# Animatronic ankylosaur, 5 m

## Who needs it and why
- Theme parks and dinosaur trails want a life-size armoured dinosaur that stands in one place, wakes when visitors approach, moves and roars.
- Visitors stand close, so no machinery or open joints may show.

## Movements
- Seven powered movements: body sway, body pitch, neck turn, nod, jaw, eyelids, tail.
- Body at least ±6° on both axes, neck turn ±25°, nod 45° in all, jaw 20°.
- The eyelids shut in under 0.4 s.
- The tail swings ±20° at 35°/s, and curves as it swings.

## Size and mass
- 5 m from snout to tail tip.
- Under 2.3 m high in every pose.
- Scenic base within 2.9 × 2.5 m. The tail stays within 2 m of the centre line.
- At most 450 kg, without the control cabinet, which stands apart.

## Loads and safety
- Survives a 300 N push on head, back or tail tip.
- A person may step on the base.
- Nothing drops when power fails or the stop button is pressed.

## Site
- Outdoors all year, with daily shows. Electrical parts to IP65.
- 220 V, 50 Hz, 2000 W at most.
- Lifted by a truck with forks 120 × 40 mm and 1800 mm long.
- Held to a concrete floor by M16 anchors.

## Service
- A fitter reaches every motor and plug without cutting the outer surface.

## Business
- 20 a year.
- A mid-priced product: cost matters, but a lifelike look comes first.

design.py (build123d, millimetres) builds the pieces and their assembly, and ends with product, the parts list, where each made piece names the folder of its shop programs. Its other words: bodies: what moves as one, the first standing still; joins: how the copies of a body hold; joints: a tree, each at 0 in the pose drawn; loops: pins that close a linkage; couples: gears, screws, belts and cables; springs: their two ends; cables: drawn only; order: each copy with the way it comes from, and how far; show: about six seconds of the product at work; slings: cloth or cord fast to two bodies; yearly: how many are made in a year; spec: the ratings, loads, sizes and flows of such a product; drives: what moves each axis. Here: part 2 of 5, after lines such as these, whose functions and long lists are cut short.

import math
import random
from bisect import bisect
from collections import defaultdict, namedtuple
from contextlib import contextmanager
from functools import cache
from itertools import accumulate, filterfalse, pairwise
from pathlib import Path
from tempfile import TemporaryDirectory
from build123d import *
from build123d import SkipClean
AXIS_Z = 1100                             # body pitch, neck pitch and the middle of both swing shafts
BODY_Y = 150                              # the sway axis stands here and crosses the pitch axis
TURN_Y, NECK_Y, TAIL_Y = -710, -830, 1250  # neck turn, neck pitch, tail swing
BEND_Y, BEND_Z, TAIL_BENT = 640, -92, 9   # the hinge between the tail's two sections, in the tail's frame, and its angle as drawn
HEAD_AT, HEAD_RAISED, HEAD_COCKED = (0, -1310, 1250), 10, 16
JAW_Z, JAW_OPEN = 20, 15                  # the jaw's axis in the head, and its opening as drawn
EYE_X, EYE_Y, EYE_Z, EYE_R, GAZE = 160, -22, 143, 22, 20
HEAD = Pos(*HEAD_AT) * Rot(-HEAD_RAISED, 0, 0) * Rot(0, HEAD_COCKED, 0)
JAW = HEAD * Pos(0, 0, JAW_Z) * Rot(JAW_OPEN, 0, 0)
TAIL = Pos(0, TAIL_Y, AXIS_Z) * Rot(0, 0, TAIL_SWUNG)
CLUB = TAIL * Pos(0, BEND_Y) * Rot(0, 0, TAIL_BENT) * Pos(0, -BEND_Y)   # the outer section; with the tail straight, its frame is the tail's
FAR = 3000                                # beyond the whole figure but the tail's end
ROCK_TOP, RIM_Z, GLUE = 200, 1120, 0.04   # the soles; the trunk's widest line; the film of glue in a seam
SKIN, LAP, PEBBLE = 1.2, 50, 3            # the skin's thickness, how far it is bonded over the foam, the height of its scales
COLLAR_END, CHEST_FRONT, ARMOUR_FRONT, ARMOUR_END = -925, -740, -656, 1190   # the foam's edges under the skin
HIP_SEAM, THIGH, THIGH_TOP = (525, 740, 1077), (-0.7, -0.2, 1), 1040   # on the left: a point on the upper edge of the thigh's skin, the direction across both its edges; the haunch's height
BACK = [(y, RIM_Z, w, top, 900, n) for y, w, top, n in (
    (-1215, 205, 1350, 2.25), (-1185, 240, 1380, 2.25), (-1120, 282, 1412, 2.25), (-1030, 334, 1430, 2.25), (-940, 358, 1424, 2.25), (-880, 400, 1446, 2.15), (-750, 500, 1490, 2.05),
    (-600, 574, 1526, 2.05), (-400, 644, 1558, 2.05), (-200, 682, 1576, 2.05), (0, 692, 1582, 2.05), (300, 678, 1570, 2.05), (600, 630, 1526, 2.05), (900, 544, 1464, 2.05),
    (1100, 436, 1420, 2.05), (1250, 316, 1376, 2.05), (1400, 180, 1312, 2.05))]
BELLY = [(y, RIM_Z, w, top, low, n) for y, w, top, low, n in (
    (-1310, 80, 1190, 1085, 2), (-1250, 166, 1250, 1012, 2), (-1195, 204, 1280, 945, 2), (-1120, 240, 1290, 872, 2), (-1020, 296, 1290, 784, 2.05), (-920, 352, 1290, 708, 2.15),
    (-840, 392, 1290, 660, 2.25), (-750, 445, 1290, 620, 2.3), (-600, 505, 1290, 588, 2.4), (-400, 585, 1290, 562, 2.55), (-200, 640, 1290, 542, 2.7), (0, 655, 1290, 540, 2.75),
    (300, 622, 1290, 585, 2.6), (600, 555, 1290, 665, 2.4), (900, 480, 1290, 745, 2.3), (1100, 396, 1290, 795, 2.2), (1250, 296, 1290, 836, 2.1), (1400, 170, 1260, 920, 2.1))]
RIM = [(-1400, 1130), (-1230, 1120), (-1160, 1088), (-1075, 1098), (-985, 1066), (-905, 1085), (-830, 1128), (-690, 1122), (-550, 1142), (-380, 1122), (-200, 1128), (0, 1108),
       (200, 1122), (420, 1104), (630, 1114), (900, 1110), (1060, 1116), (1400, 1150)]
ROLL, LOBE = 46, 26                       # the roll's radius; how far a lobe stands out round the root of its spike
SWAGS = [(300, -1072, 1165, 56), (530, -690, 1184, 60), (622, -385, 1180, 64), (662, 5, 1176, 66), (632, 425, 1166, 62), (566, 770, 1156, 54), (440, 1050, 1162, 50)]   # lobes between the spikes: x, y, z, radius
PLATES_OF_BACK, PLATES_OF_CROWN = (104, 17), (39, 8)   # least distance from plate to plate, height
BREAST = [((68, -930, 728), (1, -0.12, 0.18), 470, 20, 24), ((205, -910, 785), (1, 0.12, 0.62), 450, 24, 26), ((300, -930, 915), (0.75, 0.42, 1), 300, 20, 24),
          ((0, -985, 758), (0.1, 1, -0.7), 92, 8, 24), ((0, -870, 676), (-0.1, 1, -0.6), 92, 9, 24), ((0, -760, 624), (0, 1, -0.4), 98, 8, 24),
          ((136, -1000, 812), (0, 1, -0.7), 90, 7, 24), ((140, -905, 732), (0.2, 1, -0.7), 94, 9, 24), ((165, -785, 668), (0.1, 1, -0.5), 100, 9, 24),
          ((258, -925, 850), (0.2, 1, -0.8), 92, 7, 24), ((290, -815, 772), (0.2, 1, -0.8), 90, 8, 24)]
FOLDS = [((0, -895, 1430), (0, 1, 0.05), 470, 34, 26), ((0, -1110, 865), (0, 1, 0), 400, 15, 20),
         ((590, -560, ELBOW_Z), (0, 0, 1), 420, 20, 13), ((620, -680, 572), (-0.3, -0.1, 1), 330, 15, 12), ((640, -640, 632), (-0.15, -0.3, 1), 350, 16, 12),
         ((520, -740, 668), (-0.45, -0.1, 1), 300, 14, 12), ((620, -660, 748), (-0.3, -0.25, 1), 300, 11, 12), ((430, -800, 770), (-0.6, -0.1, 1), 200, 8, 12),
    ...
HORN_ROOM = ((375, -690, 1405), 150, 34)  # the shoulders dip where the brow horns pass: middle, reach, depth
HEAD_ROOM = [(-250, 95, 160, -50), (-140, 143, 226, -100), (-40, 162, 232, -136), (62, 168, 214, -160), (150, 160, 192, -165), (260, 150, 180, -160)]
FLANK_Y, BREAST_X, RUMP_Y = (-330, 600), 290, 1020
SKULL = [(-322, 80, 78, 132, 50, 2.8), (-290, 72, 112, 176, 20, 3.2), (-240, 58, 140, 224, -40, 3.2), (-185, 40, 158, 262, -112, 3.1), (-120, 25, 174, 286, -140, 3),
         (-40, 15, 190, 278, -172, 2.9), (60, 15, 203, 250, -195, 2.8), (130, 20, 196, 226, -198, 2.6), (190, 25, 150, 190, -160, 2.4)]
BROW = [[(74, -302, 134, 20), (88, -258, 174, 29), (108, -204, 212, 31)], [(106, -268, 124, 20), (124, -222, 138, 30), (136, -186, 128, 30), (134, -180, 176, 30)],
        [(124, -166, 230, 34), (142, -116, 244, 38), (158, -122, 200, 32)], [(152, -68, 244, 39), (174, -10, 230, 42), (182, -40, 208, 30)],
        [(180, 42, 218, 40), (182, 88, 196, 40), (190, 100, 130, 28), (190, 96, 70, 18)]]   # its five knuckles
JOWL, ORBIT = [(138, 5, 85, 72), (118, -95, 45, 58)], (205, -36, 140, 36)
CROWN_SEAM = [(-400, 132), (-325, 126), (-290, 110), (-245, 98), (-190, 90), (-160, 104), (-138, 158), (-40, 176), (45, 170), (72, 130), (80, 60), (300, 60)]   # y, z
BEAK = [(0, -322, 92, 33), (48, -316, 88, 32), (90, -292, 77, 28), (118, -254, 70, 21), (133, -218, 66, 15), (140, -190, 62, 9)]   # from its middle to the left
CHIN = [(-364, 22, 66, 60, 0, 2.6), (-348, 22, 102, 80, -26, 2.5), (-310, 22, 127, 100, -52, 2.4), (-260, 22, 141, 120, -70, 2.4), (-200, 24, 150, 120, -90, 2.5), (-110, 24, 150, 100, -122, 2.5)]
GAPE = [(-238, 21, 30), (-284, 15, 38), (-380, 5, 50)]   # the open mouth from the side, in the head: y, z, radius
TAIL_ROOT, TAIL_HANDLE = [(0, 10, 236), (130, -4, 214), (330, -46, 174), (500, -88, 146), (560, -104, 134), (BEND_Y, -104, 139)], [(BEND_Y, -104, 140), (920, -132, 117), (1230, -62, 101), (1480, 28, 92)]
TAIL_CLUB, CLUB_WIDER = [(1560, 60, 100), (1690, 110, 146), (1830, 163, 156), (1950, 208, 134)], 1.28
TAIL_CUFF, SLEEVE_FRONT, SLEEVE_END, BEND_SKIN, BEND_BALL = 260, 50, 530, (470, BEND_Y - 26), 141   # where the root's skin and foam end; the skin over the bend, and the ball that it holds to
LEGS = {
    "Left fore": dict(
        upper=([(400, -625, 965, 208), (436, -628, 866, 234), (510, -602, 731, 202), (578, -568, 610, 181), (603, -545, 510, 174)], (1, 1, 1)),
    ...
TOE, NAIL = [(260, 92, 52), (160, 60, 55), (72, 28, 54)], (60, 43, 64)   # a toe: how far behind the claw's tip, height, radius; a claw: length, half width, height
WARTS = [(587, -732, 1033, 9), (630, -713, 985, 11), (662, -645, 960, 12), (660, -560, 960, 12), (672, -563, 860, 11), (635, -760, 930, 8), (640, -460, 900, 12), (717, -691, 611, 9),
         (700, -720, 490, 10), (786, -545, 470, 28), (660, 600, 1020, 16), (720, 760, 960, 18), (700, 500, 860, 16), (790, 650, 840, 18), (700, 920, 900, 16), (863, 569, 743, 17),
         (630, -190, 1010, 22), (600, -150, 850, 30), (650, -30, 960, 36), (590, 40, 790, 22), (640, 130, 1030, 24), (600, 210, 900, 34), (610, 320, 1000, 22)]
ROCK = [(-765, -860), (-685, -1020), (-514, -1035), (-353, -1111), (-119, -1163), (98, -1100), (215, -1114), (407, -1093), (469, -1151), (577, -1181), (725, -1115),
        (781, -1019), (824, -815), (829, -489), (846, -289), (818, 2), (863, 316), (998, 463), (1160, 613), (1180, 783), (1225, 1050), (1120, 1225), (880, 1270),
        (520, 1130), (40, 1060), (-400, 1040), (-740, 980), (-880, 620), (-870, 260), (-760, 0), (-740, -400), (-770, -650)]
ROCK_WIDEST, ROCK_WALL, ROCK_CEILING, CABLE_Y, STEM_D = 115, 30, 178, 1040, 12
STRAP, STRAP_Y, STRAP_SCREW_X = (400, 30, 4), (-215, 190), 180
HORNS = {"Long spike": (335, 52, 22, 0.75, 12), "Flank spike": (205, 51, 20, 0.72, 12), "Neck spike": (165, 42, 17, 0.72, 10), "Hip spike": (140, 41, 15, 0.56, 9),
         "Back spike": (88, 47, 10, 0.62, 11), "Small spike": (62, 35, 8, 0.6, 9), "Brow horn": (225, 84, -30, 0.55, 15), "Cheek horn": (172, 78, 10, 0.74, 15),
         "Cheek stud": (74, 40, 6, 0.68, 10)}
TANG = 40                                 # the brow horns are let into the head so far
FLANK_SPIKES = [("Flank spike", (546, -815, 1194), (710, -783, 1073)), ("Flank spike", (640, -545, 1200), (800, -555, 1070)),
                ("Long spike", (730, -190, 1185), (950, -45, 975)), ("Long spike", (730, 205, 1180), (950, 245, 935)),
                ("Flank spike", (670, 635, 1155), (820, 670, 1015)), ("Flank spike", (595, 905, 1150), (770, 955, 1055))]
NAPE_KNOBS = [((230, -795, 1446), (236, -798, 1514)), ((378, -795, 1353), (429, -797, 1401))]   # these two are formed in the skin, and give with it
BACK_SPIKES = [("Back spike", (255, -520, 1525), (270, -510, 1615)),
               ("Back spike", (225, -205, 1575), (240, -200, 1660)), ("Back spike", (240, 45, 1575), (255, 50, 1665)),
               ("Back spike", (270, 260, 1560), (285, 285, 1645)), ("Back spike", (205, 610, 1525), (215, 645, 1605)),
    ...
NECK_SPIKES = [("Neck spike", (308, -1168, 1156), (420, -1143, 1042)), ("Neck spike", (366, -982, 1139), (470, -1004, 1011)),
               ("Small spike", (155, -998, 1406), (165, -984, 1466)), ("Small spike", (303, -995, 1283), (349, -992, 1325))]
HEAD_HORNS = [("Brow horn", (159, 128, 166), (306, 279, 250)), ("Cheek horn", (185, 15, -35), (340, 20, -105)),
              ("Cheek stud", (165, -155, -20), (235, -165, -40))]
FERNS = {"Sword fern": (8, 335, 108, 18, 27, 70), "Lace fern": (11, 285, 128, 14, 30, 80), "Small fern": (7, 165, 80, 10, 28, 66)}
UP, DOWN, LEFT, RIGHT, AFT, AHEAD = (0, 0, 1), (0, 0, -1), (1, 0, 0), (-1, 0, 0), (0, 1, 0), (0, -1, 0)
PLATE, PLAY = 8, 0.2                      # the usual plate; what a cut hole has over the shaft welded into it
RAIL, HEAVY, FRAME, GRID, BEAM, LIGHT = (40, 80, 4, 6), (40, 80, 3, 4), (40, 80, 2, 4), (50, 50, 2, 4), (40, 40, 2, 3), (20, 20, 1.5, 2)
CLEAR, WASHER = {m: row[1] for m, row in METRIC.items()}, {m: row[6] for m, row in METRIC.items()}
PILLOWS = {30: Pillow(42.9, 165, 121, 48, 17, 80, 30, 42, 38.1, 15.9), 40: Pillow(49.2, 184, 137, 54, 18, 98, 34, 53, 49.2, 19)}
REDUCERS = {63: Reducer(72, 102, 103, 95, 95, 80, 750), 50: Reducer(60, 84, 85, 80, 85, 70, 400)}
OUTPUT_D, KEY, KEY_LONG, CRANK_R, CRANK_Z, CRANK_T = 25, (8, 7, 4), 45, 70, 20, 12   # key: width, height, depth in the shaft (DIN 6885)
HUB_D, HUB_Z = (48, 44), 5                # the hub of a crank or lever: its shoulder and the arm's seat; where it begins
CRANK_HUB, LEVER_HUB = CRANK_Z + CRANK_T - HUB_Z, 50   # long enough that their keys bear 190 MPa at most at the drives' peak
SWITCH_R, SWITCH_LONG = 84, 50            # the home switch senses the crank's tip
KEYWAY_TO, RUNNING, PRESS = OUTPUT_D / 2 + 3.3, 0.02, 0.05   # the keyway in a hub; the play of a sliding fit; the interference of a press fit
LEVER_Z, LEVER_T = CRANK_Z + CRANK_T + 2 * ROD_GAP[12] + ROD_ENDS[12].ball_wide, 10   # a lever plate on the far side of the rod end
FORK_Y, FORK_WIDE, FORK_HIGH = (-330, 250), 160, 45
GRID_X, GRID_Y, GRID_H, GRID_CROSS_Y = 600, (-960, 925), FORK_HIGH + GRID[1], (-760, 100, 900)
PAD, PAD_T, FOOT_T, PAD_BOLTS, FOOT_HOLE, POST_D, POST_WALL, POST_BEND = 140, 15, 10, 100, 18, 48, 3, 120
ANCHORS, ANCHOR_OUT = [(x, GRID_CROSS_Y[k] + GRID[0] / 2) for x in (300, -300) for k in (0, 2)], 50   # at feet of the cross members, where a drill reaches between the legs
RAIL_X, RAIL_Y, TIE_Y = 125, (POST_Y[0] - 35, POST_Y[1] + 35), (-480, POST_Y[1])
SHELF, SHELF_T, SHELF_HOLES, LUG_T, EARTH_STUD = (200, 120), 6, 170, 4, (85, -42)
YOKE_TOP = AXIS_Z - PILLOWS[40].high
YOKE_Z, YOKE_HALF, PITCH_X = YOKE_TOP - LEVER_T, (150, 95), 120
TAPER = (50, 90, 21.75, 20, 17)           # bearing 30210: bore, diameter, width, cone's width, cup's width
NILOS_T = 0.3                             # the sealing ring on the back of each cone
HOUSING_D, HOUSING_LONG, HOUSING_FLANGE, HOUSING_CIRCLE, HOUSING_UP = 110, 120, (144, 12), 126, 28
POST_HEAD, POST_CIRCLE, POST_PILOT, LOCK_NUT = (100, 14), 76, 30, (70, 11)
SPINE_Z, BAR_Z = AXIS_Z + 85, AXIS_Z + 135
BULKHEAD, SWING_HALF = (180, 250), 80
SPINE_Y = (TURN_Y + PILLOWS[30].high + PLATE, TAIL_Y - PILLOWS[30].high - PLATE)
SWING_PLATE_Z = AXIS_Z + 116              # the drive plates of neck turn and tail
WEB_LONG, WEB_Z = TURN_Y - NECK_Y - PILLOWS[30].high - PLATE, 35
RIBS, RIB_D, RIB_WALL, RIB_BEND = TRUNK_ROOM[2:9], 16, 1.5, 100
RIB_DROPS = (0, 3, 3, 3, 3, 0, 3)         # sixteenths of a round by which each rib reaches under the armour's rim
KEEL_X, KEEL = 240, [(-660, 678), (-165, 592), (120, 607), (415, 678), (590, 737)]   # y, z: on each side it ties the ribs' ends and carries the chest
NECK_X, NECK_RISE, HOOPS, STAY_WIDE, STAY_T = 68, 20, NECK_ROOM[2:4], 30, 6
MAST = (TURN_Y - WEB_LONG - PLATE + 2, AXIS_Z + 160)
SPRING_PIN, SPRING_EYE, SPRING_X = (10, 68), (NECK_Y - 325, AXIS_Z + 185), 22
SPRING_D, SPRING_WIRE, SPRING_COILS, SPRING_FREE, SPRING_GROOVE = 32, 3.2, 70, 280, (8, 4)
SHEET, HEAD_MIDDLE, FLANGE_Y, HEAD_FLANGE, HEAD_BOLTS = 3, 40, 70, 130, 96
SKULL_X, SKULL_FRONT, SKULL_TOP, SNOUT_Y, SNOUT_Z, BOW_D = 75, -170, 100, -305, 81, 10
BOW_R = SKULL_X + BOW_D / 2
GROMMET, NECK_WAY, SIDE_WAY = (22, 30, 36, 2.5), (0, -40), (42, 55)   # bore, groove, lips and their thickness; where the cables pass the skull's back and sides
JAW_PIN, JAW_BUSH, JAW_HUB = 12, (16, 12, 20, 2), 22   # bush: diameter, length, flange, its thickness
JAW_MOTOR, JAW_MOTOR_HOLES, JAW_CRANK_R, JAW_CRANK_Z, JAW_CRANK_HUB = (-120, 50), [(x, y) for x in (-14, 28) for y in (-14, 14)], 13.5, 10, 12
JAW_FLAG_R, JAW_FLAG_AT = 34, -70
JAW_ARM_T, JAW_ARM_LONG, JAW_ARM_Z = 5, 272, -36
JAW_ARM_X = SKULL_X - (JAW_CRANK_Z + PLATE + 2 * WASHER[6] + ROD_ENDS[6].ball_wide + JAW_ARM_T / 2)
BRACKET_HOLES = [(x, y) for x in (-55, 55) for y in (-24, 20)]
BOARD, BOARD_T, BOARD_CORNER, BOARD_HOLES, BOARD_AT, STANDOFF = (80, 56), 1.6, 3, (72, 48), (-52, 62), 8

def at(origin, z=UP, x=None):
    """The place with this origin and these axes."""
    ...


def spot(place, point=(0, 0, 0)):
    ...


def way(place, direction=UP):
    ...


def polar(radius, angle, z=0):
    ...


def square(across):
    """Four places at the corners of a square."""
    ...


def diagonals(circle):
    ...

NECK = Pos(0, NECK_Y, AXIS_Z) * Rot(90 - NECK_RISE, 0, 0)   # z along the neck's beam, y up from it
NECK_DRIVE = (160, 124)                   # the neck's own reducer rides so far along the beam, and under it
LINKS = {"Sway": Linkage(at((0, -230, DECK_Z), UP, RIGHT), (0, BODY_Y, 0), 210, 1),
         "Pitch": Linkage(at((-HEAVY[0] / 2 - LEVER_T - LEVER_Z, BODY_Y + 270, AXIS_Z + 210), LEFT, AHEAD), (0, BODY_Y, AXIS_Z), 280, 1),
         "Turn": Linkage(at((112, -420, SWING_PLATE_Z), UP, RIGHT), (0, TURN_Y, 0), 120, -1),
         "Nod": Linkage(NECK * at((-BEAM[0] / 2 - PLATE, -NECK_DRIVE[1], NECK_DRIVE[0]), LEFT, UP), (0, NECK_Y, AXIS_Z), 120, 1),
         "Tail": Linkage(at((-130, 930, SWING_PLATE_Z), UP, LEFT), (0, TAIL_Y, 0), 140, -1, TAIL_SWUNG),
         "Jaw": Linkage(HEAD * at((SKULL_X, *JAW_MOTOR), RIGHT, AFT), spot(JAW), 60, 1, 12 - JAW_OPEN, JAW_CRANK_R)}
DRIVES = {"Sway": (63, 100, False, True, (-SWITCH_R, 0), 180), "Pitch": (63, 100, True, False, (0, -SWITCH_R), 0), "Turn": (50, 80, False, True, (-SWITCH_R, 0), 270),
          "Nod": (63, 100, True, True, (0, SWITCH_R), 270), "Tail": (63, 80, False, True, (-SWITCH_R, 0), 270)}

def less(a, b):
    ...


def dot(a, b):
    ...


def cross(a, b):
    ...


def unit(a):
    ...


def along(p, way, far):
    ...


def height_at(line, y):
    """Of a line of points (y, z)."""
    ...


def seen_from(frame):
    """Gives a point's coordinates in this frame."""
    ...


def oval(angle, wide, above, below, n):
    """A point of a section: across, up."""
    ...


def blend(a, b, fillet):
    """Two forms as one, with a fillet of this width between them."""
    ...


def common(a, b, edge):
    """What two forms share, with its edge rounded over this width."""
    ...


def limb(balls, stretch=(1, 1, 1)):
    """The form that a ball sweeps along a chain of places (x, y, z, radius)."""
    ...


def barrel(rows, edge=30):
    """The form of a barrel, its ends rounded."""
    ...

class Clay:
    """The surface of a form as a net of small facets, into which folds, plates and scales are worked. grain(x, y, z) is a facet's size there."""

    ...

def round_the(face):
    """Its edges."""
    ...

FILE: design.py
def sheet(facets):
    """The shell of these flat facets. It is handed to the kernel whole, in its boundary format: that is ten times as quick as sewing it face by face."""
    corners, edges = {}, {}
    loops = [[corners.setdefault(tuple(p), len(corners)) for p in facet] for facet in facets]
    wires = [[(edges.setdefault((min(a, b), max(a, b)), len(edges)), "+" if a < b else "-") for a, b in round_the(loop)] for loop in loops]
    points, count = list(corners), len(corners) + len(edges) + 2 * len(loops) + 1

    def written(*vectors):
        return " ".join(repr(v) for vector in vectors for v in vector)

    def plane(first, *others):
        spokes = [less(p, first) for p in others]
        normal = unit([sum(v) for v in zip(*(cross(a, b) for a, b in pairwise(spokes)))])
        return "1 " + written(first, normal, unit(spokes[0]), cross(normal, unit(spokes[0])))

    lines = ["CASCADE Topology V1, (c) Matra-Datavision", "Locations 0", "Curve2ds 0",
             f"Curves {len(edges)}", *("1 " + written(points[a], unit(less(points[b], points[a]))) for a, b in edges), "Polygon3D 0", "PolygonOnTriangulations 0",
             f"Surfaces {len(loops)}", *(plane(*(points[k] for k in loop)) for loop in loops), "Triangulations 0", f"TShapes {count}",
             *(f"Ve\n1e-6\n{written(p)}\n0 0\n\n0101101\n*" for p in points),
             *(f"Ed\n1e-6 1 1 0\n1 {k + 1} 0 0 {math.dist(points[a], points[b])}\n0\n\n0101000\n+{count - a} 0 -{count - b} 0 *" for k, (a, b) in enumerate(edges)),
             *("Wi\n\n0101100\n" + "".join(f"{sense}{count - len(points) - k} 0 " for k, sense in wire) + "*" for wire in wires),
             *(f"Fa\n0 1e-6 {k + 1} 0\n\n0101000\n+{2 * len(loops) + 1 - k} 0 *" for k in range(len(loops))),
             "Sh\n\n0101000\n" + "".join(f"+{len(loops) + 1 - k} 0 " for k in range(len(loops))) + "*", "", "+1 0"]
    with TemporaryDirectory() as folder:
        Path(folder, "sheet").write_text("\n".join(lines))
        return import_brep(Path(folder, "sheet"))


def closed(facets):
    """The solid that these flat facets enclose."""
    return Solid(sheet(facets))


def laced(rings):
    """Facets from ring to ring, and across each end."""
    facets = []
    for a, b in pairwise(rings):
        for j in range(len(a)):
            facets += [(a[j - 1], a[j], b[j - 1]), (a[j], b[j], b[j - 1])]
    for ring in (rings[0][::-1], rings[-1]):
        middle = tuple(sum(v) / len(ring) for v in zip(*ring))
        flat = any(len(set(v)) == 1 for v in zip(*ring))
        facets += [ring] if flat else [(ring[j - 1], ring[j], middle) for j in range(len(ring))]
    return facets


def plain(loft, around=20, step=60, relief=lambda share, angle: 0):
    """A loft as a solid."""
    count = round(loft.length / step)
    return closed(laced([[loft(k / count, 360 * j / around, relief(k / count, 360 * j / around)) for j in range(around)] for k in range(count + 1)]))


def room_ring(station, middle, inset=0):
    """Sixteen points round a station of a room."""
    y, wide, top, low, full = (*station, 2.2)[:5]
    return [(round(a, 1), y, round(middle + b, 1)) for j in range(16) for a, b in [oval(j * 22.5, wide - inset, top - middle - inset, middle - low - inset, full if j > 8 else 2.2)]]


def room(stations, middle):
    return closed(laced([room_ring(s, middle) for s in stations]))


def block(x=(-FAR, FAR), y=(-FAR, FAR), z=(-FAR, FAR)):
    """The box between these limits."""
    return Solid.make_box(x[1] - x[0], y[1] - y[0], z[1] - z[0], Plane((x[0], y[0], z[0])))


def prism(outline, x=(-FAR, FAR)):
    """A side outline (y, z), drawn out from one x to the other."""
    return Solid.extrude(Face(Wire.make_polygon([(x[0], y, z) for y, z in outline])), (x[1] - x[0], 0, 0))


def rod(start, end, d, end_d=None):
    """A cylinder or cone from point to point."""
    way = Vector(end) - Vector(start)
    at = Plane(start, z_dir=way)
    return Solid.make_cone(d / 2, end_d / 2, way.length, at) if end_d else Solid.make_cylinder(d / 2, way.length, at)


def both(spots):
    """The horny pieces of the left side and their twins on the right."""
    return [(name, (s * root[0], *root[1:]), (s * tip[0], *tip[1:])) for s in (1, -1) for name, root, tip in spots]


def aimed(name, root, tip):
    """The place of a horny piece that stands on root and points at tip."""
    length, _, curve = HORNS[name][:3]
    way = (Vector(tip) - Vector(root)).normalized()
    upward = Vector(0, -0.01, 1) - way * way.dot(Vector(0, -0.01, 1))
    return Location(Plane(root, x_dir=upward, z_dir=way)) * Rot(0, -math.degrees(math.atan2(curve, length)), 0)


def horn(name):
    """Facets of a curved, fluted cone that stands on z = 0."""
    length, radius, curve, full, flutes = HORNS[name]
    count, rings = 2 * flutes, []
    for t in (0, 0.18, 0.36, 0.52, 0.67, 0.8, 0.9, 0.97, 1):
        r = radius * (1 - 0.06 * t) * (1 - t ** 1.6) ** full if t < 1 else 3.5
        ribs = [r * (1 - 0.055 * (1 - t) ** 0.5 * (j % 2)) for j in range(count)]
        rings.append([(round(curve * t * t + rib * math.cos(2 * math.pi * j / count), 2), round(rib * math.sin(2 * math.pi * j / count), 2), t * length) for j, rib in enumerate(ribs)])
    return laced([[(x * 0.6, y * 0.6, -TANG) for x, y, _ in rings[0]]] * (name == "Brow horn") + rings)


def rock_outline():
    """Points round the rock, each with the direction outward."""
    line = [Vector(a) + (Vector(b) - Vector(a)) * k / n for a, b in zip(ROCK, ROCK[1:] + ROCK[:1]) for n in [max(1, round(math.dist(a, b) / 135))] for k in range(n)]
    return [(p, (line[(j + 1) % len(line)] - line[j - 1]).normalized().cross(Vector(0, 0, 1))) for j, p in enumerate(line)]


def rock_facets():
    dice, outline = random.Random(3), rock_outline()
    lumps = [dice.uniform(-8, 8) + 15 * (-1) ** (j + j // 3) for j in range(len(outline))]
    rings = [[tuple(round(v, 1) for v in p * scale + n * (out + bulge + dice.uniform(-crag, crag)) + n.cross(Vector(UP)) * dice.uniform(-2, 2) * crag + Vector(0, 0, z + dice.uniform(-rough, rough)))
              for (p, n), bulge in zip(outline, lumps)]
             for z, out, scale, rough, crag in ((0, 14, 1, 0, 6), (50, 28, 1, 26, 14), (ROCK_WIDEST, 42, 1, 0, 12), (172, 26, 1, 16, 14), (ROCK_TOP + 2, -12, 1, 3, 6),
                                                (ROCK_TOP + 5, 0, 0.8, 5, 6), (ROCK_TOP + 9, 0, 0.55, 4, 4), (ROCK_TOP + 10, 0, 0.3, 2, 2))]
    return laced(rings)


def fronds(name):
    """Facets of each frond of a fern: a rib that arches outward, with a leaflet to each side between its nodes."""
    count, length, width, pairs, least, most = FERNS[name]
    dice = random.Random(count)
    for k in range(count):
        heading, rise = math.radians(137.5 * k), math.radians(least + (most - least) * k / (count - 1))
        out, step = Vector(math.cos(heading), math.sin(heading), 0), length * dice.uniform(0.85, 1.1) / (pairs + 1)
        point, nodes, tips = out * 4 + Vector(0, 0, 6), [], []
        for j in range(pairs + 2):
            slope = rise - math.radians(52) * (j / pairs) ** 1.4
            ahead = out * math.cos(slope) + Vector(0, 0, math.sin(slope))
            side = Vector(-out.Y, out.X, 0)
            up, blade = ahead.cross(side), width / 2 * math.sin(math.pi * (j / (pairs + 1)) ** 0.75) ** 0.8 if 0 < j <= pairs else 3
            nodes.append([tuple(point + v) for v in (up, side * 2.5, -up, side * -2.5)])
            tips.append([tuple(point + ahead * (step / 2 + 0.3 * blade) + side * s * blade - up * 0.25 * (blade - 3)) for s in (1, -1)])
            point += ahead * step
        facets = [nodes[0][::-1], nodes[-1]]
        for a, b, tip in zip(nodes, nodes[1:], tips):
            for face in (0, 2):
                for notch, leaf in zip((1, 3), tip):
                    facets += [facet[::1 if notch == face + 1 else -1] for facet in ((a[face], a[notch], leaf), (a[face], leaf, b[face]), (b[face], leaf, b[notch]))]
        yield facets


# ================================================================ the figure in clay
IN_TAIL, IN_CLUB, IN_JAW = seen_from(TAIL), seen_from(CLUB), seen_from(HEAD.inverse() * JAW)


def ramp(value, none, full):
    return min(max((value - none) / (full - none), 0), 1)


def toes(leg):
    """For each toe: its claw's tip, and the way that it points."""
    return [((x, y, ROCK_TOP), unit((x - leg["foot"][0], y - leg["foot"][1], 0))) for x, y in leg["claws"]]


def claw_places(leg):
    return [at(along(tip, out, -NAIL[0]), out, UP) for tip, out in toes(leg)]


@cache
def leg_form(name):
    leg = LEGS[name]
    upper, lower, (fillet, top) = limb(*leg["upper"]), limb(*leg["lower"]), (50, THIGH_TOP) if name.endswith("hind") else (14, FAR)
    digits = [(limb([(*along(tip, out, -back)[:2], ROCK_TOP + z, r) for back, z, r in TOE]), out, dot(tip, out) - NAIL[0] + 12) for tip, out in toes(leg)]

    def outside(x, y, z):
        far = blend(common(upper(x, y, z), z - top, 170), lower(x, y, z), fillet)
        if z < ROCK_TOP + 220 and far < 250:
            far = blend(far, min(common(toe(x, y, z), x * out[0] + y * out[1] - end, 14) for toe, out, end in digits), 30)
        return far
    return outside


def mound(name, root, tip, wider, inward):
    """The swelling round the root of a spike, which ends flat under it."""
    out, radius = unit(less(tip, root)), HORNS[name][1] + wider
    swelling = limb([(*along(root, out, -0.22 * radius), radius), (*along(along(root, out, -0.9 * radius), inward, 0.6 * radius), 0.9 * radius)])
    return lambda *p: common(swelling(*p), dot(less(p, root), out) - 0.3 * wider, 0.8 * wider)


@cache
def trunk_forms():
    """The armour with its roll and lobes, and the belly with the throat."""
    back, widths = barrel(BACK), [(row[0], row[2]) for row in BACK]
    lobes = [(root[1], mound(name, root, tip, LOBE if root[2] < RIM_Z + 100 else 7, unit((-root[0], 0, RIM_Z - root[2])))) for name, root, tip in FLANK_SPIKES + NECK_SPIKES + BACK_SPIKES]
    lobes += [(ball[1], limb([ball], (1, 1.35, 1))) for ball in SWAGS]
    lobes += [(root[1], limb([(*along(root, less(tip, root), t), r) for t, r in ((0, 36), (0.45, 27), (0.85, 11))])) for root, tip in NAPE_KNOBS]

    def armour(x, y, z):
        x, rim = abs(x), height_at(RIM, y)
        far = common(back(x, y, z), rim - z, 30)
        if far < 220:
            roll = math.hypot(x - height_at(widths, y) + 0.8 * ROLL, z - rim - ROLL) - ROLL
            far = blend(far, max(roll, BACK[1][0] - y, y - ARMOUR_END), 20) + HORN_ROOM[2] * math.exp(-(1.6 * math.dist((x, y, z), HORN_ROOM[0]) / HORN_ROOM[1]) ** 2)
            far = blend(far, min((lobe(x, y, z) for near, lobe in lobes if abs(y - near) < 170), default=FAR), 22)
        return far
    return armour, barrel(BELLY)


@cache
def tail_form():
    root, handle = (limb([(0, *ball) for ball in balls]) for balls in (TAIL_ROOT, TAIL_HANDLE))
    club = limb([(0, *ball) for ball in TAIL_CLUB], (CLUB_WIDER, 1, 1))
    return lambda *p: min(root(*IN_TAIL(*p)), blend(handle(*(q := IN_CLUB(*p))), club(*q), 40))


@cache
def horn_beds():
    """The brow horns lie in the collar."""
    return [limb([(*spot(HEAD, along(root, less(tip, root), t)), r) for t, r in ((0, 84), (0.4, 73), (0.75, 46))]) for _, root, tip in both(HEAD_HORNS[:1])]


def off_knobs(x, y, z):
    return min(math.dist((abs(x), y, z), along(root, less(tip, root), 0.4)) for root, tip in NAPE_KNOBS) if y < ARMOUR_FRONT else FAR


def leg_at(x, y):
    return f"{'Left' if x > 0 else 'Right'} {'hind' if y > 0 else 'fore'}"


def figure(x, y, z):
    """All but the head."""
    if y > TAIL_Y + 350:
        return tail_form()(x, y, z)
    armour, belly = trunk_forms()
    far = blend(belly(x, y, z), leg_form(leg_at(x, y))(x, y, z), 36)
    far = blend(far, armour(x, y, z), 14) if z > RIM_Z - 250 else common(far, ROCK_TOP - 30 - z, 20)
    if y < COLLAR_END:
        return common(far, -horn_beds()[x < 0](x, y, z), 20)
    return blend(far, tail_form()(x, y, z), 50) if y > TAIL_Y - 300 else far


def figure_grain(x, y, z):
    if y > ARMOUR_END:
        return 38
    coarser = 1 + 0.2 * ramp(x, -60, -200) * ramp(y - x, -400, -150)
    if z > RIM_Z - 60:
        return coarser * (12 + (10 + 3 * ramp(z, 1260, 1330)) * ramp(off_knobs(x, y, z), 40, 80))
    if leg_form(leg_at(x, y))(x, y, z) > 30:
        return coarser * (23 + 7 * ramp(y, -750, -550) + 12 * ramp(y, -600, -400) * ramp(z, 720, 620))
    return coarser * (15 + 8 * ramp(z, ROCK_TOP + 85, ROCK_TOP + 150) + 30 * ramp(z, ROCK_TOP - 8, ROCK_TOP - 30)) * (1.1 if y > 0 else 1)


def plated(x, y, z):
    """The plates of the back die away on the roll, along the tail's root, and at the root of each spike."""
    share = ramp(z - height_at(RIM, y), 8, 120) * ramp(y, TAIL_Y + 200, TAIL_Y - 100) * (0.5 + ramp(abs(y - FOLDS[0][0][1]), 30, 110) / 2) * ramp(off_knobs(x, y, z), 50, 80)
    return share and share * min((ramp(math.dist((abs(x), y, z), root) - HORNS[name][1], 0, 60 if root[2] < RIM_Z + 100 else 16)
                                  for name, root, _ in FLANK_SPIKES + NECK_SPIKES + BACK_SPIKES if abs(y - root[1]) < 110), default=1)


def padded(x, y, z):
    """The soft bands of throat and breast end at the shoulders."""
    share = ramp(y, -520, -620) * ramp(height_at(RIM, y) - z, 10, 70) * (abs(x) < 450)
    return share and share * ramp(leg_form(leg_at(x, y))(x, y, z), 8, 45)


def pebbled(x, y, z):
    if y > ARMOUR_END:
        return 1.5 * PEBBLE * (not BEND_SKIN[1] - 60 < IN_TAIL(x, y, z)[1] < BEND_Y + 40)
    return PEBBLE * (ROCK_TOP + 12 < z < height_at(RIM, y)) * (1 - 0.85 * padded(x, y, z))


def toe_folds():
    """Two wrinkles over each toe, behind its cuticle."""
    return [(along(along(tip, out, -NAIL[0] - back), UP, 62), out, 56, 3, 5) for leg in LEGS.values() for tip, out in toes(leg) for back in (14, 42)]


@cache
def body_clay():
    clay = Clay(figure, ((-1150, 1300), (-1400, 3400), (120, 1700)), 30, figure_grain)
    clay.fold(FOLDS, lambda fold, p: not fold[0][0] or leg_form(leg_at(*fold[0][:2]))(*p) < 12)
    clay.fold(toe_folds(), lambda fold, p: p[2] > ROCK_TOP + 10)
    clay.fold(BREAST + [((-x, y, z), (-u, v, w), *sizes) for (x, y, z), (u, v, w), *sizes in BREAST if x], lambda fold, p: padded(*p))
    clay.plate(plated, clay.scatter(plated, PLATES_OF_BACK[0], [root for _, root, _ in both(BACK_SPIKES + [("", *knob) for knob in NAPE_KNOBS])]), PLATES_OF_BACK[1], 7, 0.06)
    clay.pebble(pebbled, [(s * x, *wart) for x, *wart in WARTS for s in (1, -1)])
    clay.ease()
    return clay


def head_form():
    """In its own frame, with the mouth open."""
    skull, chin, beak, jowl, orbit = barrel(SKULL), barrel(CHIN, 20), limb(BEAK), limb(JOWL), limb([ORBIT])
    knuckles, gape = [limb(balls) for balls in BROW], limb([(0, *ball) for ball in GAPE])
    mounds = [mound(*horn, 9, RIGHT) for horn in HEAD_HORNS[1:]]

    def outside(x, y, z):
        x = abs(x)
        far = blend(blend(skull(x, y, z), chin(*IN_JAW(x, y, z)), 16), jowl(x, y, z), 24)
        far = blend(common(far, -orbit(x, y, z), 22), min(swelling(x, y, z) for swelling in mounds), 22)
        far = blend(blend(far, beak(x, y, z), 8), min(knuckle(x, y, z) for knuckle in knuckles), 9)
        return common(far, -gape(0, y, z), 12)
    return outside


@cache
def head_clay():
    knuckles, beak = [limb(balls) for balls in BROW], limb(BEAK)

    def crowned(x, y, z):
        return ramp(z - height_at(CROWN_SEAM, y), 4, 14) * ramp(min(knuckle(abs(x), y, z) for knuckle in knuckles), 1, 8) * ramp(y, 170, 150)

    def scaled(x, y, z):
        return 0.6 * PEBBLE * (z < height_at(CROWN_SEAM, y) and beak(abs(x), y, z) > 6) * ramp(IN_JAW(x, y, z)[1], -240, -200)

    clay = Clay(head_form(), ((-280, 280), (-400, 230), (-240, 320)), 13, lambda x, y, z: (9.5 + 7 * ramp(z, -30, -110) + 16 * ramp(y, 120, 180)) * (1 + 0.25 * ramp(x, -100, -140)))
    clay.fold([((x, 0, -170), (1, -x / 900, 0), 190, 9, 10) for x in (-84, -28, 28, 84)], lambda fold, p: p[2] < -90)   # the pleats under the jaw
    clay.plate(crowned, clay.scatter(crowned, PLATES_OF_CROWN[0]), PLATES_OF_CROWN[1], 2.2, 0.04)
    clay.pebble(scaled)
    return clay


# ================================================================ ways of shaping steel
def bends(points, radii):
    """For each inner corner of a path: where its bend begins, its middle, where it ends."""
    for a, b, c, radius in zip(points, points[1:], points[2:], radii):
        back, on = (Vector(a) - Vector(b)).normalized(), (Vector(c) - Vector(b)).normalized()
        half = math.radians(back.get_angle(on)) / 2
        yield Vector(b) + back * radius / math.tan(half), Vector(b) + (back + on).normalized() * radius * (1 / math.sin(half) - 1), Vector(b) + on * radius / math.tan(half)


def cornered(*corners):
    """A flat outline through corners (x, y) and rounded corners (x, y, radius)."""
    ring = [c[:2] for c in (corners[-1], *corners, corners[0])]
    arcs = list(bends(ring, [c[2] if len(c) > 2 else 0 for c in corners]))
    return Face(Wire([edge for before, arc in zip(arcs[-1:] + arcs, arcs)
                      for edge in [Edge.make_line(before[2], arc[0])] + ([Edge.make_three_point_arc(*arc)] if arc[0] != arc[2] else [])]))


def lobed(*lobes):
    """The outline that a band would take round these circles (x, y, radius), listed anticlockwise."""
    lines = []
    for (x, y, r), (u, v, s) in zip(lobes, lobes[1:] + lobes[:1]):
        outward = math.degrees(math.atan2(v - y, u - x) - math.acos((r - s) / math.hypot(u - x, v - y)))
        lines.append(Edge.make_line(Vector(x, y) + polar(r, outward), Vector(u, v) + polar(s, outward)))
    return Face(Wire([edge for before, line, lobe in zip(lines[-1:] + lines, lines, lobes)
                      for edge in ([Edge.make_tangent_arc(before @ 1, before % 1, line @ 0)] if lobe[2] else []) + [line]]))


def oblong(wide, high, corner=5):
    return cornered(*[(x * wide, y * high, corner) for x, y in square(1)])


def plate(thick, outline, holes=None):
    """A flat piece on z = 0; holes gives the places for each diameter."""
    with BuildPart() as piece:
        with BuildSketch():
            add(outline)
            for d, places in (holes or {}).items():
                with Locations(*places):
                    Circle(d / 2, mode=Mode.SUBTRACT)
        extrude(amount=thick)
    return piece.part


def box_tube(section, long, bevel=0):
    """A length of box section along z, its far end cut at an angle."""
    wide, high, wall, corner = section
    with BuildPart() as tube:
        with BuildSketch():
            RectangleRounded(wide, high, corner)
            RectangleRounded(wide - 2 * wall, high - 2 * wall, corner - wall, mode=Mode.SUBTRACT)
        extrude(amount=long + (high if bevel else 0))
        if bevel:
            split(bisect_by=Plane((0, 0, long), z_dir=(0, -math.tan(math.radians(bevel)), 1)), keep=Keep.BOTTOM)
    return tube.part


def bent(points, radius, d, wall=0):
    """Rod or tube, bent along a path."""
    with BuildPart() as piece:
        with BuildLine():
            last = points[0]
            for begin, middle, end in bends(points, [radius] * len(points)):
                Line(last, begin)
                ThreePointArc(begin, middle, last := end)
            Line(last, points[-1])
        with BuildSketch(Plane(points[0], z_dir=Vector(points[1]) - Vector(points[0]))):
            Circle(d / 2)
            if wall:
                Circle(d / 2 - wall, mode=Mode.SUBTRACT)
        sweep()
    return piece.part


def stepped(steps, edge):
    """The profile (radius, z) over steps (diameter, from, to); edge breaks its outside corners, or in a bore, if negative, its mouths."""
    points = []
    for k, (d, low, high) in enumerate(steps):
        first = k == 0 or (d - steps[k - 1][0]) * edge > 2 * edge ** 2
        last = k == len(steps) - 1 or (d - steps[k + 1][0]) * edge > 2 * edge ** 2
        points += [(d / 2 - edge, low), (d / 2, low + abs(edge))] if first and edge else [(d / 2, low)]
        points += [(d / 2, high - abs(edge)), (d / 2 - edge, high)] if last and edge else [(d / 2, high)]
    return points


def revolved(profile):
    with BuildPart() as piece:
        with BuildSketch(Plane.XZ):
            Polygon(*profile, align=None)
        revolve(axis=Axis.Z)
    return piece.part


def turned(steps, bores=(), edge=0.8):
    """A round piece from its outside steps and its bores."""
    return revolved(stepped(steps, edge) + (stepped(bores, -edge)[::-1] if bores else [(0, steps[-1][2]), (0, steps[0][1])]))


def drilled(piece, d, places, z=(-FAR, FAR)):
    with BuildPart() as holed:
        add(piece)
        add([rod((x, y, z[0]), (x, y, z[1]), d) for x, y in places], mode=Mode.SUBTRACT)
    return holed.part


# ================================================================ base and chassis
def make_grid_rail():
    return box_tube(GRID, GRID_Y[1] - GRID_Y[0])


def make_grid_cross():
    return box_tube(GRID, 2 * GRID_X - GRID[0])


def make_grid_foot():
    return box_tube(GRID, FORK_HIGH)


def outrigger_long(leg):
    return abs(LEGS[leg]["parting"][0][0]) + PAD / 2 - GRID_X - GRID[0] / 2


def make_long_outrigger():
    return box_tube(GRID, outrigger_long("Left hind"))


def make_short_outrigger():
    return box_tube(GRID, outrigger_long("Right hind"))


def make_anchor_tab():
    """For an M16 floor anchor."""
    return plate(PLATE, cornered((0, -30), (80, -30, 15), (80, 30, 15), (0, 30)), {18: [(ANCHOR_OUT, 0)]})


def make_foot_pad():
    """Its middle hole drains the post."""
    return plate(PAD_T, oblong(PAD, PAD, 10), {12: square(PAD_BOLTS), 46: [(0, 0)]})


def make_foot_plate():
    """The chassis is welded up on its own grid, with these plates screwed to their pads; the holes leave 3 mm each way for its spring."""
    return plate(FOOT_T, oblong(PAD, PAD, 10), {FOOT_HOLE: square(PAD_BOLTS), 20: [(0, 0)]})

def make_shelf():
    return plate(SHELF_T, oblong(*SHELF), {5: [(-SHELF_HOLES / 2, 0), (SHELF_HOLES / 2, 0), EARTH_STUD]})


def post_path(leg):
    """From the foot plate up through the leg and across to the chassis rail."""
    foot, knee, top = LEGS[leg]["parting"]
    start = Vector(*foot[:2], GRID_H + PAD_T + FOOT_T)
    return start, [Vector(p) - start for p in (start, foot, knee, top, (math.copysign(RAIL_X + HEAVY[0] / 2, top[0]), *top[1:]))]


def post(leg):
    return bent(post_path(leg)[1], POST_BEND, POST_D, POST_WALL)


def make_left_fore_post():
    return post("Left fore")


def make_right_fore_post():
    return post("Right fore")


def make_left_hind_post():
    return post("Left hind")


def make_right_hind_post():
    return post("Right hind")


def make_chassis_rail():
    """The posts are welded to its side wall."""
    return box_tube(RAIL, RAIL_Y[1] - RAIL_Y[0])


def make_chassis_tie():
    return box_tube(HEAVY, 2 * RAIL_X - HEAVY[0])


def drive_holes(name):
    """For the pilot and screws of a reducer, and for its home switch."""
    reducer = REDUCERS[DRIVES[name][0]]
    return {reducer.pilot + PLAY: [(0, 0)], CLEAR[8]: diagonals(reducer.circle), 12.5: [DRIVES[name][4]]}


def make_deck():
    y, half = LINKS["Sway"].pivot.Y, RAIL_X + HEAVY[0] / 2 - 8
    return plate(PLATE, cornered((-half, y - 100, 10), (half, y - 100, 10), (half, 100, 10), (-half, 100, 10)),
                 drive_holes("Sway") | {HOUSING_D + PLAY: [(0, y)], 8: [(u, y + v) for u, v in diagonals(HOUSING_CIRCLE)], 150: [(0, y / 2 + 5)]})


# ================================================================ body sway and pitch
HOUSING_STEPS = [(HOUSING_D, HOUSING_UP - HOUSING_LONG, 0), (HOUSING_FLANGE[0], 0, HOUSING_FLANGE[1]), (HOUSING_D, HOUSING_FLANGE[1], HOUSING_UP)]
CUP_SEATS = (HOUSING_UP - HOUSING_LONG + TAPER[4] + 2, HOUSING_UP - TAPER[4] - 2)
HOUSING_BORES = [(TAPER[1] - PRESS, HOUSING_UP - HOUSING_LONG, CUP_SEATS[0]), (80, *CUP_SEATS), (TAPER[1] - PRESS, CUP_SEATS[1], HOUSING_UP)]
CONE_BACKS = (CUP_SEATS[0] - TAPER[2], CUP_SEATS[1] + TAPER[2])
POST_TOP = LEVER_Z - PLATE
SWAY_POST_STEPS = [(TAPER[0] - RUNNING, CONE_BACKS[0] - LOCK_NUT[1] - 3, CUP_SEATS[1]), (TAPER[0] + PRESS, CUP_SEATS[1], CONE_BACKS[1] + NILOS_T),
                   (62, CONE_BACKS[1] + NILOS_T, POST_TOP - POST_HEAD[1]), (POST_HEAD[0], POST_TOP - POST_HEAD[1], POST_TOP), (POST_PILOT, POST_TOP, POST_TOP + 8)]
POST_THREAD = (TAPER[0], 1.5, LOCK_NUT[1] + 4)   # diameter, pitch, length


def make_sway_housing():
    return drilled(turned(HOUSING_STEPS, HOUSING_BORES), CLEAR[8], diagonals(HOUSING_CIRCLE))


def make_sway_post():
    """Its foot has an M50 x 1.5 thread for the lock nut KM10."""
    return drilled(turned(SWAY_POST_STEPS, edge=0.5), 10, diagonals(POST_CIRCLE))


def make_yoke_plate():
    (x, y), (u, v) = YOKE_HALF, LINKS["Sway"].pin_in(Pos(0, BODY_Y))
    outline = cornered((-x, -y, 10), (x - 20, -y - 5), (u + 22, v - 24, 20), (u + 22, v + 18, 20), (x, 10, 20), (x, y, 10), (-60, y, 10), (-60, 185, 8), (-95, 185, 8), (-95, y, 10), (-x, y, 10))
    return plate(LEVER_T, outline, {POST_PILOT + PLAY: [(0, 0)], CLEAR[10]: diagonals(POST_CIRCLE), 12: [(u, v)],
                                    CLEAR[12]: [(s * PITCH_X, t * PILLOWS[40].bolts / 2) for s, t in square(2)]})


def make_pitch_drive_plate():
    foot = spot(LINKS["Pitch"].frame).Z - YOKE_TOP
    return plate(PLATE, cornered((360, foot), (90, foot), (-75, 80, 30), (-75, -102, 25), (75, -102, 25), (120, 110, 60), (245, foot - 22, 40), (360, foot - 22, 10)),
                 drive_holes("Pitch") | {70: [(75, 160)]})


def shaft_steps(bore, middle, shoulder):
    end = round(shoulder + PILLOWS[bore].insert_wide + 2)
    return [(bore - RUNNING, -end, -shoulder), (middle, -shoulder, shoulder), (bore - RUNNING, shoulder, end)]


PITCH_SHAFT_STEPS = shaft_steps(40, 45, PITCH_X - PILLOWS[40].short)
NECK_SHAFT_STEPS = shaft_steps(30, 35, NECK_X - PILLOWS[30].short)
KEYED = (SWING_PLATE_Z + HUB_Z - AXIS_Z, SWING_PLATE_Z + HUB_Z + LEVER_HUB - 0.5 - AXIS_Z)
SWING_SHAFT_STEPS = [*shaft_steps(30, 35, SWING_HALF)[:2], (30 - RUNNING, SWING_HALF, KEYED[0]), (OUTPUT_D - RUNNING, *KEYED)]
END_THREAD = (10, 26)


def make_pitch_shaft():
    return turned(PITCH_SHAFT_STEPS)


def make_pitch_lug():
    return plate(PLATE, lobed((0, 0, 35), (50, 105, 10), (-50, 105, 10)), {PITCH_SHAFT_STEPS[1][0] + PLAY: [(0, 0)]})


def make_pitch_lever():
    tip = LINKS["Pitch"].lever
    return plate(LEVER_T, lobed((0, 0, 35), (45, 85, 10), (0, tip, 18), (-45, 85, 10)), {PITCH_SHAFT_STEPS[1][0] + PLAY: [(0, 0)], 12: [(0, tip)]})


# ================================================================ trunk frame
def make_spine():
    return box_tube(FRAME, SPINE_Y[1] - SPINE_Y[0])


def make_bulkhead():
    pillow = PILLOWS[30]
    return plate(PLATE, oblong(*BULKHEAD, 15), {CLEAR[12]: [(s * pillow.bolts / 2, t * (SWING_HALF + pillow.short)) for s, t in square(2)], 44: [(-55, 35), (55, 35)]})


def gusset(low, long):
    """It laps a side wall of the spine, and reaches so far down the bulkhead."""
    under = SPINE_Z - FRAME[1] / 2 - AXIS_Z
    return plate(SHEET, cornered((0, low), (10, low), (long, under), (long, under + 30), (0, under + 30)))


def make_neck_gusset():
    """Shallow, to pass over the chassis when the trunk stoops and sways."""
    return gusset(-10, 80)


def make_tail_gusset():
    return gusset(-110, 110)


def make_turn_drive_plate():
    spine = spot(LINKS["Turn"].frame).X - HEAVY[0] / 2
    return plate(PLATE, lobed((spine, -75, 0), (spine, 75, 0), (-40, 40, 20), (-SWITCH_R, 0, 18), (-40, -40, 20)), drive_holes("Turn"))


def make_tail_drive_plate():
    spine = -spot(LINKS["Tail"].frame).X - HEAVY[0] / 2
    return plate(PLATE, lobed((spine, -90, 0), (spine, 90, 0), (-45, 45, 20), (-SWITCH_R, 0, 18), (-45, -45, 20)), drive_holes("Tail"))


def hoop_path(station, drop):
    """A rib lies against the foam's inner face, open below so that it goes over what it surrounds."""
    ring = room_ring(station, RIM_Z, RIB_D / 2 - 1)
    return [(ring[j][0], 0, ring[j][2] - RIM_Z) for j in range(-drop, 9 + drop)]


def keel_at(y):
    """The keel's height, and its slope."""
    (a, low), (b, high) = next(pair for pair in pairwise(KEEL) if pair[1][0] > y)
    return low + (high - low) * (y - a) / (b - a), (high - low) / (b - a)


def notches(k):
    """The ribs of the flanks are notched to fit the keels: a point on each keel, and its direction."""
    if not FLANK_Y[0] < RIBS[k][0] < FLANK_Y[1]:
        return []
    z, slope = keel_at(RIBS[k][0])
    return [(Vector(side * KEEL_X, 0, z - RIM_Z), Vector(0, 1, slope).normalized()) for side in (1, -1)]


def rib_path(k):
    path = hoop_path(RIBS[k], RIB_DROPS[k])
    for (keel, _), end, before in zip(notches(k), (0, -1), (1, -2)):
        path[end] = tuple(keel + (Vector(path[before]) - keel).normalized() * RIB_D / 4)
    return path


def rib(k):
    with BuildPart() as piece:
        add(bent(rib_path(k), RIB_BEND, RIB_D, RIB_WALL))
        for keel, along in notches(k):
            add(rod(keel - along * RIB_D, keel + along * RIB_D, RIB_D), mode=Mode.SUBTRACT)
    return piece.part


KEEL_PATH = [(0, y, z) for y, z in KEEL]


def make_keel():
    return bent(KEEL_PATH, RIB_BEND, RIB_D, RIB_WALL)


def make_hatch_tab():
    reach, half = KEEL_X - RIB_D / 2 - STRAP_SCREW_X, STRAP[1] / 2
    return plate(STAY_T, cornered((reach, -half), (reach, half), (-half, half, 10), (-half, -half, 10)), {6: [(0, 0)]})


def strap_z(y):
    return round(keel_at(y)[0] - STAY_T / 2 - STRAP[2])


def make_hatch_strap():
    """It also ties the two keels together."""
    return plate(STRAP[2], oblong(*STRAP[:2]), {8: [(s * STRAP_SCREW_X, 0) for s in (1, -1)]})


def span(station, height):
    """A cross bar reaches the middle of its rib or hoop on each side."""
    z = height - RIM_Z
    a, b = next((a, b) for a, b in pairwise(hoop_path(station, 0)) if b[2] >= z)
    return 2 * round(a[0] + (b[0] - a[0]) * (z - a[2]) / (b[2] - a[2]))


def bar_long(k):
    return span(RIBS[k], BAR_Z)


def make_shoulder_rib():
    return rib(0)


def make_chest_rib():
    return rib(1)


def make_middle_rib():
    return rib(2)


def make_belly_rib():
    return rib(3)


def make_loin_rib():
    return rib(4)


def make_hip_rib():
    return rib(5)


def make_rump_rib():
    return rib(6)


def make_shoulder_bar():
    return box_tube(LIGHT, bar_long(0))


def make_chest_bar():
    return box_tube(LIGHT, bar_long(1))


def make_middle_bar():
    return box_tube(LIGHT, bar_long(2))


def make_belly_bar():
    return box_tube(LIGHT, bar_long(3))


def make_loin_bar():
    return box_tube(LIGHT, bar_long(4))


def make_hip_bar():
    return box_tube(LIGHT, bar_long(5))


def make_rump_bar():
    return box_tube(LIGHT, bar_long(6))


# ================================================================ cranks, swing shafts and neck
def hub_steps(long):
    return [(HUB_D[0], 0, CRANK_Z - HUB_Z), (HUB_D[1], CRANK_Z - HUB_Z, long)]


def keyed_hub(long):
    """For a 25 mm shaft with a key to DIN 6885."""
    with BuildPart() as hub:
        add(turned(hub_steps(long), [(OUTPUT_D, 0, long)]))
        add(block((0, KEYWAY_TO), (-KEY[0] / 2, KEY[0] / 2)), mode=Mode.SUBTRACT)
    return hub.part


def make_crank_hub():
    return keyed_hub(CRANK_HUB)


def make_lever_hub():
    return keyed_hub(LEVER_HUB)


def keyed_arm(long):
    """It is welded on its hub; its pin screws into an M12 thread."""
    return plate(CRANK_T, lobed((0, 0, 32), (long, 0, 18)), {HUB_D[1] + PLAY: [(0, 0)], 12: [(long, 0)]})


def make_crank():
    return keyed_arm(CRANK_R)


def make_turn_lever():
    return keyed_arm(LINKS["Turn"].lever)


def make_tail_lever():
    return keyed_arm(LINKS["Tail"].lever)


def make_swing_shaft():
    with BuildPart() as shaft:
        add(drilled(turned(SWING_SHAFT_STEPS), END_THREAD[0], [(0, 0)], (KEYED[1] - END_THREAD[1], FAR)))
        with BuildSketch(Plane.YZ.offset(OUTPUT_D / 2 - KEY[2])):
            with Locations((0, KEYED[1])):
                SlotOverall(2 * KEY_LONG, KEY[0], rotation=90)
        extrude(amount=KEY[1], mode=Mode.SUBTRACT)
    return shaft.part


def make_swing_web():
    return plate(PLATE, lobed((0, 0, 30), (-55, -WEB_LONG, 0), (55, -WEB_LONG, 0)), {SWING_SHAFT_STEPS[1][0] + PLAY: [(0, 0)]})


def make_neck_face_plate():
    """Its mast carries the pin of the balance springs."""
    x, y, mast = NECK_X + 24, 85, MAST[1] - AXIS_Z - SPRING_PIN[0] / 2
    return plate(PLATE, cornered((-x, -y, 5), (x, -y, 5), (x, y, 5), (35, y, 10), (5.5, mast - 12), (5.5, mast), (-5.5, mast), (-5.5, mast - 12), (-35, y, 10), (-x, y, 5)),
                 {CLEAR[12]: [(s * NECK_X, t * PILLOWS[30].bolts / 2) for s, t in square(2)], 44: [(0, 0)]})


def make_anchor_lug():
    """It holds the rod against which the neck's drive pushes."""
    face, pin = PILLOWS[30].high, LINKS["Nod"].pin_in(at((0, NECK_Y, AXIS_Z), LEFT, AFT))
    return plate(LEVER_T, lobed((face, -85, 0), (face, -25, 0), (face - 18, -25, 0), (*pin, 18)), {12: [pin]})


def make_spring_pin():
    """Each spring's hook lies in a groove."""
    with BuildPart() as pin:
        Cylinder(SPRING_PIN[0] / 2, SPRING_PIN[1])
        with BuildSketch(Plane.XZ):
            with Locations(*[(SPRING_PIN[0] / 2, z) for z in (-SPRING_X, SPRING_X)]):
                Rectangle(SPRING_PIN[0] - SPRING_GROOVE[0], SPRING_GROOVE[1])
        revolve(axis=Axis.Z, mode=Mode.SUBTRACT)
    return pin.part


HOOK = (SPRING_GROOVE[0] + SPRING_WIRE) / 2 + RUNNING   # from the middle of a pin to the end of the hook round it
SPRING_FITTED, SPRING_WAY = math.dist(MAST, SPRING_EYE) + 2 * HOOK, (Vector(0, *SPRING_EYE) - Vector(0, *MAST)).normalized()


def make_balance_spring():
    """Drawn as the room of its coils, with the eye of each hook"""
    with BuildPart() as spring:
        with BuildSketch():
            Circle(SPRING_D / 2)
            Circle(SPRING_D / 2 - SPRING_WIRE, mode=Mode.SUBTRACT)
        extrude(amount=SPRING_FITTED)
        add([rod((0, -FAR, z), (0, FAR, z), SPRING_PIN[0] + PLAY) for z in (HOOK, SPRING_FITTED - HOOK)], mode=Mode.SUBTRACT)
    return spring.part


def make_neck_shaft():
    return turned(NECK_SHAFT_STEPS)


def make_neck_lug():
    return plate(STAY_T, lobed((0, 0, 28), (110, -12, 0), (110, 12, 0)), {NECK_SHAFT_STEPS[1][0] + PLAY: [(0, 0)]})


def make_nod_drive_plate():
    x, y = -NECK_DRIVE[0], -NECK_DRIVE[1]
    return plate(PLATE, lobed((x, y, 28), (70, y - 2, 10), (50, 45, 20), (0, SWITCH_R, 18), (-50, 45, 20)), drive_holes("Nod") | {NECK_SHAFT_STEPS[1][0] + PLAY: [(x, y)], 44: [(-85, -55)]})


BEAM_FROM = 25
BEAM_LONG = (spot(HEAD, (0, FLANGE_Y + PLATE, 0)) - NECK.position).dot(way(HEAD, AFT)) / way(NECK).dot(way(HEAD, AFT)) - BEAM_FROM


def make_neck_beam():
    return box_tube(BEAM, BEAM_LONG, NECK_RISE - HEAD_RAISED)


def neck_hoop(k):
    """The front one reaches down into the throat."""
    return bent(hoop_path(HOOPS[k], k), RIB_BEND, RIB_D, RIB_WALL)


def brace_edge(k):
    """A brace lies across the beam, and meets its hoop with this edge: its place along and over the beam."""
    over, rise = BEAM[1] / 2 + LIGHT[1], math.radians(NECK_RISE)
    return NECK * Pos(0, over, (NECK_Y - HOOPS[k][0] + RIB_D / 2 + over * math.sin(rise)) / math.cos(rise))


def brace_long(k):
    return span(HOOPS[k], brace_edge(k).position.Z) + 4


def make_rear_brace():
    return box_tube(LIGHT, brace_long(0))


def make_front_brace():
    return box_tube(LIGHT, brace_long(1))


def make_rear_hoop():
    return neck_hoop(0)


def make_front_hoop():
    return neck_hoop(1)


def stay_foot(k):
    """Where a hoop's stay stands on the beam: y, z."""
    y = HOOPS[k][0] + RIB_D / 2
    return y, AXIS_Z + (NECK_Y - y) * math.tan(math.radians(NECK_RISE)) + BEAM[1] / 2 / math.cos(math.radians(NECK_RISE))


def stay(k, eye=None):
    """With an eye, it has a nose for the pin of the springs."""
    high = HOOPS[k][2] - stay_foot(k)[1] - 1
    nose = [(0, eye[1] + 40, 10), (eye[0] - 14, eye[1] + 12, 10), (eye[0] - 14, eye[1] - 14, 10), (0, eye[1] - 30, 5)] if eye else []
    outline = cornered((0, 0), (STAY_WIDE, -STAY_WIDE * math.tan(math.radians(NECK_RISE))), (STAY_WIDE, high - 40), (10, high), (0, high), *nose)
    return plate(STAY_T, outline, eye and {SPRING_PIN[0] + PLAY: [eye]})


def make_rear_stay():
    return stay(0)


def make_front_stay():
    return stay(1, tuple(pin - foot for pin, foot in zip(SPRING_EYE, stay_foot(1))))


def make_neck_flange():
    return plate(PLATE, oblong(HEAD_FLANGE, HEAD_FLANGE, 12), {8: square(HEAD_BOLTS), GROMMET[2] + 2: [NECK_WAY]})


# ================================================================ head
def make_skull_former():
    return plate(SHEET, cornered(*[(x, z, 60) for x, _, z in room_ring(HEAD_ROOM[3], HEAD_MIDDLE)]),
                 {CLEAR[8]: square(HEAD_BOLTS), GROMMET[1]: [NECK_WAY], 76: [(0, 158), (0, -108)], 60: [(s * 116, z) for s in (1, -1) for z in (-30, 45, 115)]})


def skull_side(holes):
    back = FLANGE_Y - SHEET
    return plate(SHEET, cornered((back, -50), (back, SKULL_TOP), (SKULL_FRONT, SKULL_TOP), (SKULL_FRONT, 20, 15), (-20, -10, 40)), holes | {JAW_PIN + PLAY: [(0, JAW_Z)], GROMMET[1]: [SIDE_WAY]})


def make_left_skull_plate():
    """It carries the jaw's motor and home switch; a driver reaches the lever's pin through it."""
    y, z = JAW_MOTOR
    return skull_side({14: [JAW_MOTOR, LINKS["Jaw"].pin_in(HEAD * Plane.YZ.location)], CLEAR[4]: [(y + u, z + v) for u, v in JAW_MOTOR_HOLES], 12.5: [(y, z + JAW_FLAG_R)], 50: [(-48, 55)]})


def board_holes():
    return [(x * BOARD_HOLES[0], y * BOARD_HOLES[1]) for x, y in square(1)]


def make_right_skull_plate():
    """It carries the board; a driver reaches the crank's pin through it."""
    return skull_side({4.2: [(BOARD_AT[0] + u, BOARD_AT[1] + v) for u, v in board_holes()], 44: [(JAW_MOTOR[0], 60), BOARD_AT]})


def make_skull_roof():
    x, back = SKULL_X, FLANGE_Y - SHEET
    return plate(SHEET, cornered((-x, SKULL_FRONT), (x, SKULL_FRONT), (x, back), (-x, back)), {3: [(u, EYE_Y + v) for u, v in BRACKET_HOLES], 96: [(0, -112)], 36: [(-44, 38), (0, 38), (44, 38)]})


BOW_PATH = [(BOW_R, -140, 0), (BOW_R, SNOUT_Y, 0), (-BOW_R, SNOUT_Y, 0), (-BOW_R, -140, 0)]
BOW_BEND = 60


def make_snout_bow():
    return bent(BOW_PATH, BOW_BEND, BOW_D)


HUB_HALF = SKULL_X - SHEET - JAW_BUSH[3] - 0.5   # end play, for the scatter of the welded skull
HUB_STEPS, HUB_BORES = [(JAW_HUB, -HUB_HALF, HUB_HALF)], [(JAW_BUSH[0], -HUB_HALF, HUB_HALF)]   # the bore is reamed H7 right through after welding


def make_jaw_hub():
    return turned(HUB_STEPS, HUB_BORES, 0.5)


def jaw_arm(lever=()):
    top, low = JAW_ARM_Z + 8, JAW_ARM_Z - 8
    back = [(lever[0] + 12, lever[1] + 11, 10), (lever[0] - 12, lever[1] + 11, 10), (-22, 16, 10)] if lever else [(20, 20, 18), (-22, 20, 18)]
    return plate(JAW_ARM_T, cornered((-JAW_ARM_LONG, top), (-JAW_ARM_LONG, low), (-60, low, 60), (20, -20, 18), *back, (-110, top, 60)), {JAW_HUB + PLAY: [(0, 0)]} | ({6: [lever]} if lever else {}))


def make_left_jaw_arm():
    return jaw_arm(LINKS["Jaw"].pin_in(JAW * Plane.YZ.location))


def make_right_jaw_arm():
    return jaw_arm()


def make_jaw_tie():
    return plate(JAW_ARM_T, oblong(2 * JAW_ARM_X + JAW_ARM_T, 16, 1))


def make_jaw_crank():
    """For a motor shaft of 8 mm, through whose cross hole an M4 set screw goes."""
    with BuildPart() as crank:
        add(plate(PLATE, lobed((0, 0, JAW_CRANK_HUB), tuple(polar(JAW_FLAG_R, JAW_FLAG_AT, 6)), (JAW_CRANK_R, 0, 9)), {8: [(0, 0)], 6: [(JAW_CRANK_R, 0)]}))
        add(rod((0, -JAW_CRANK_HUB, PLATE / 2), (0, 20, PLATE / 2), 4), mode=Mode.SUBTRACT)
    return crank.part
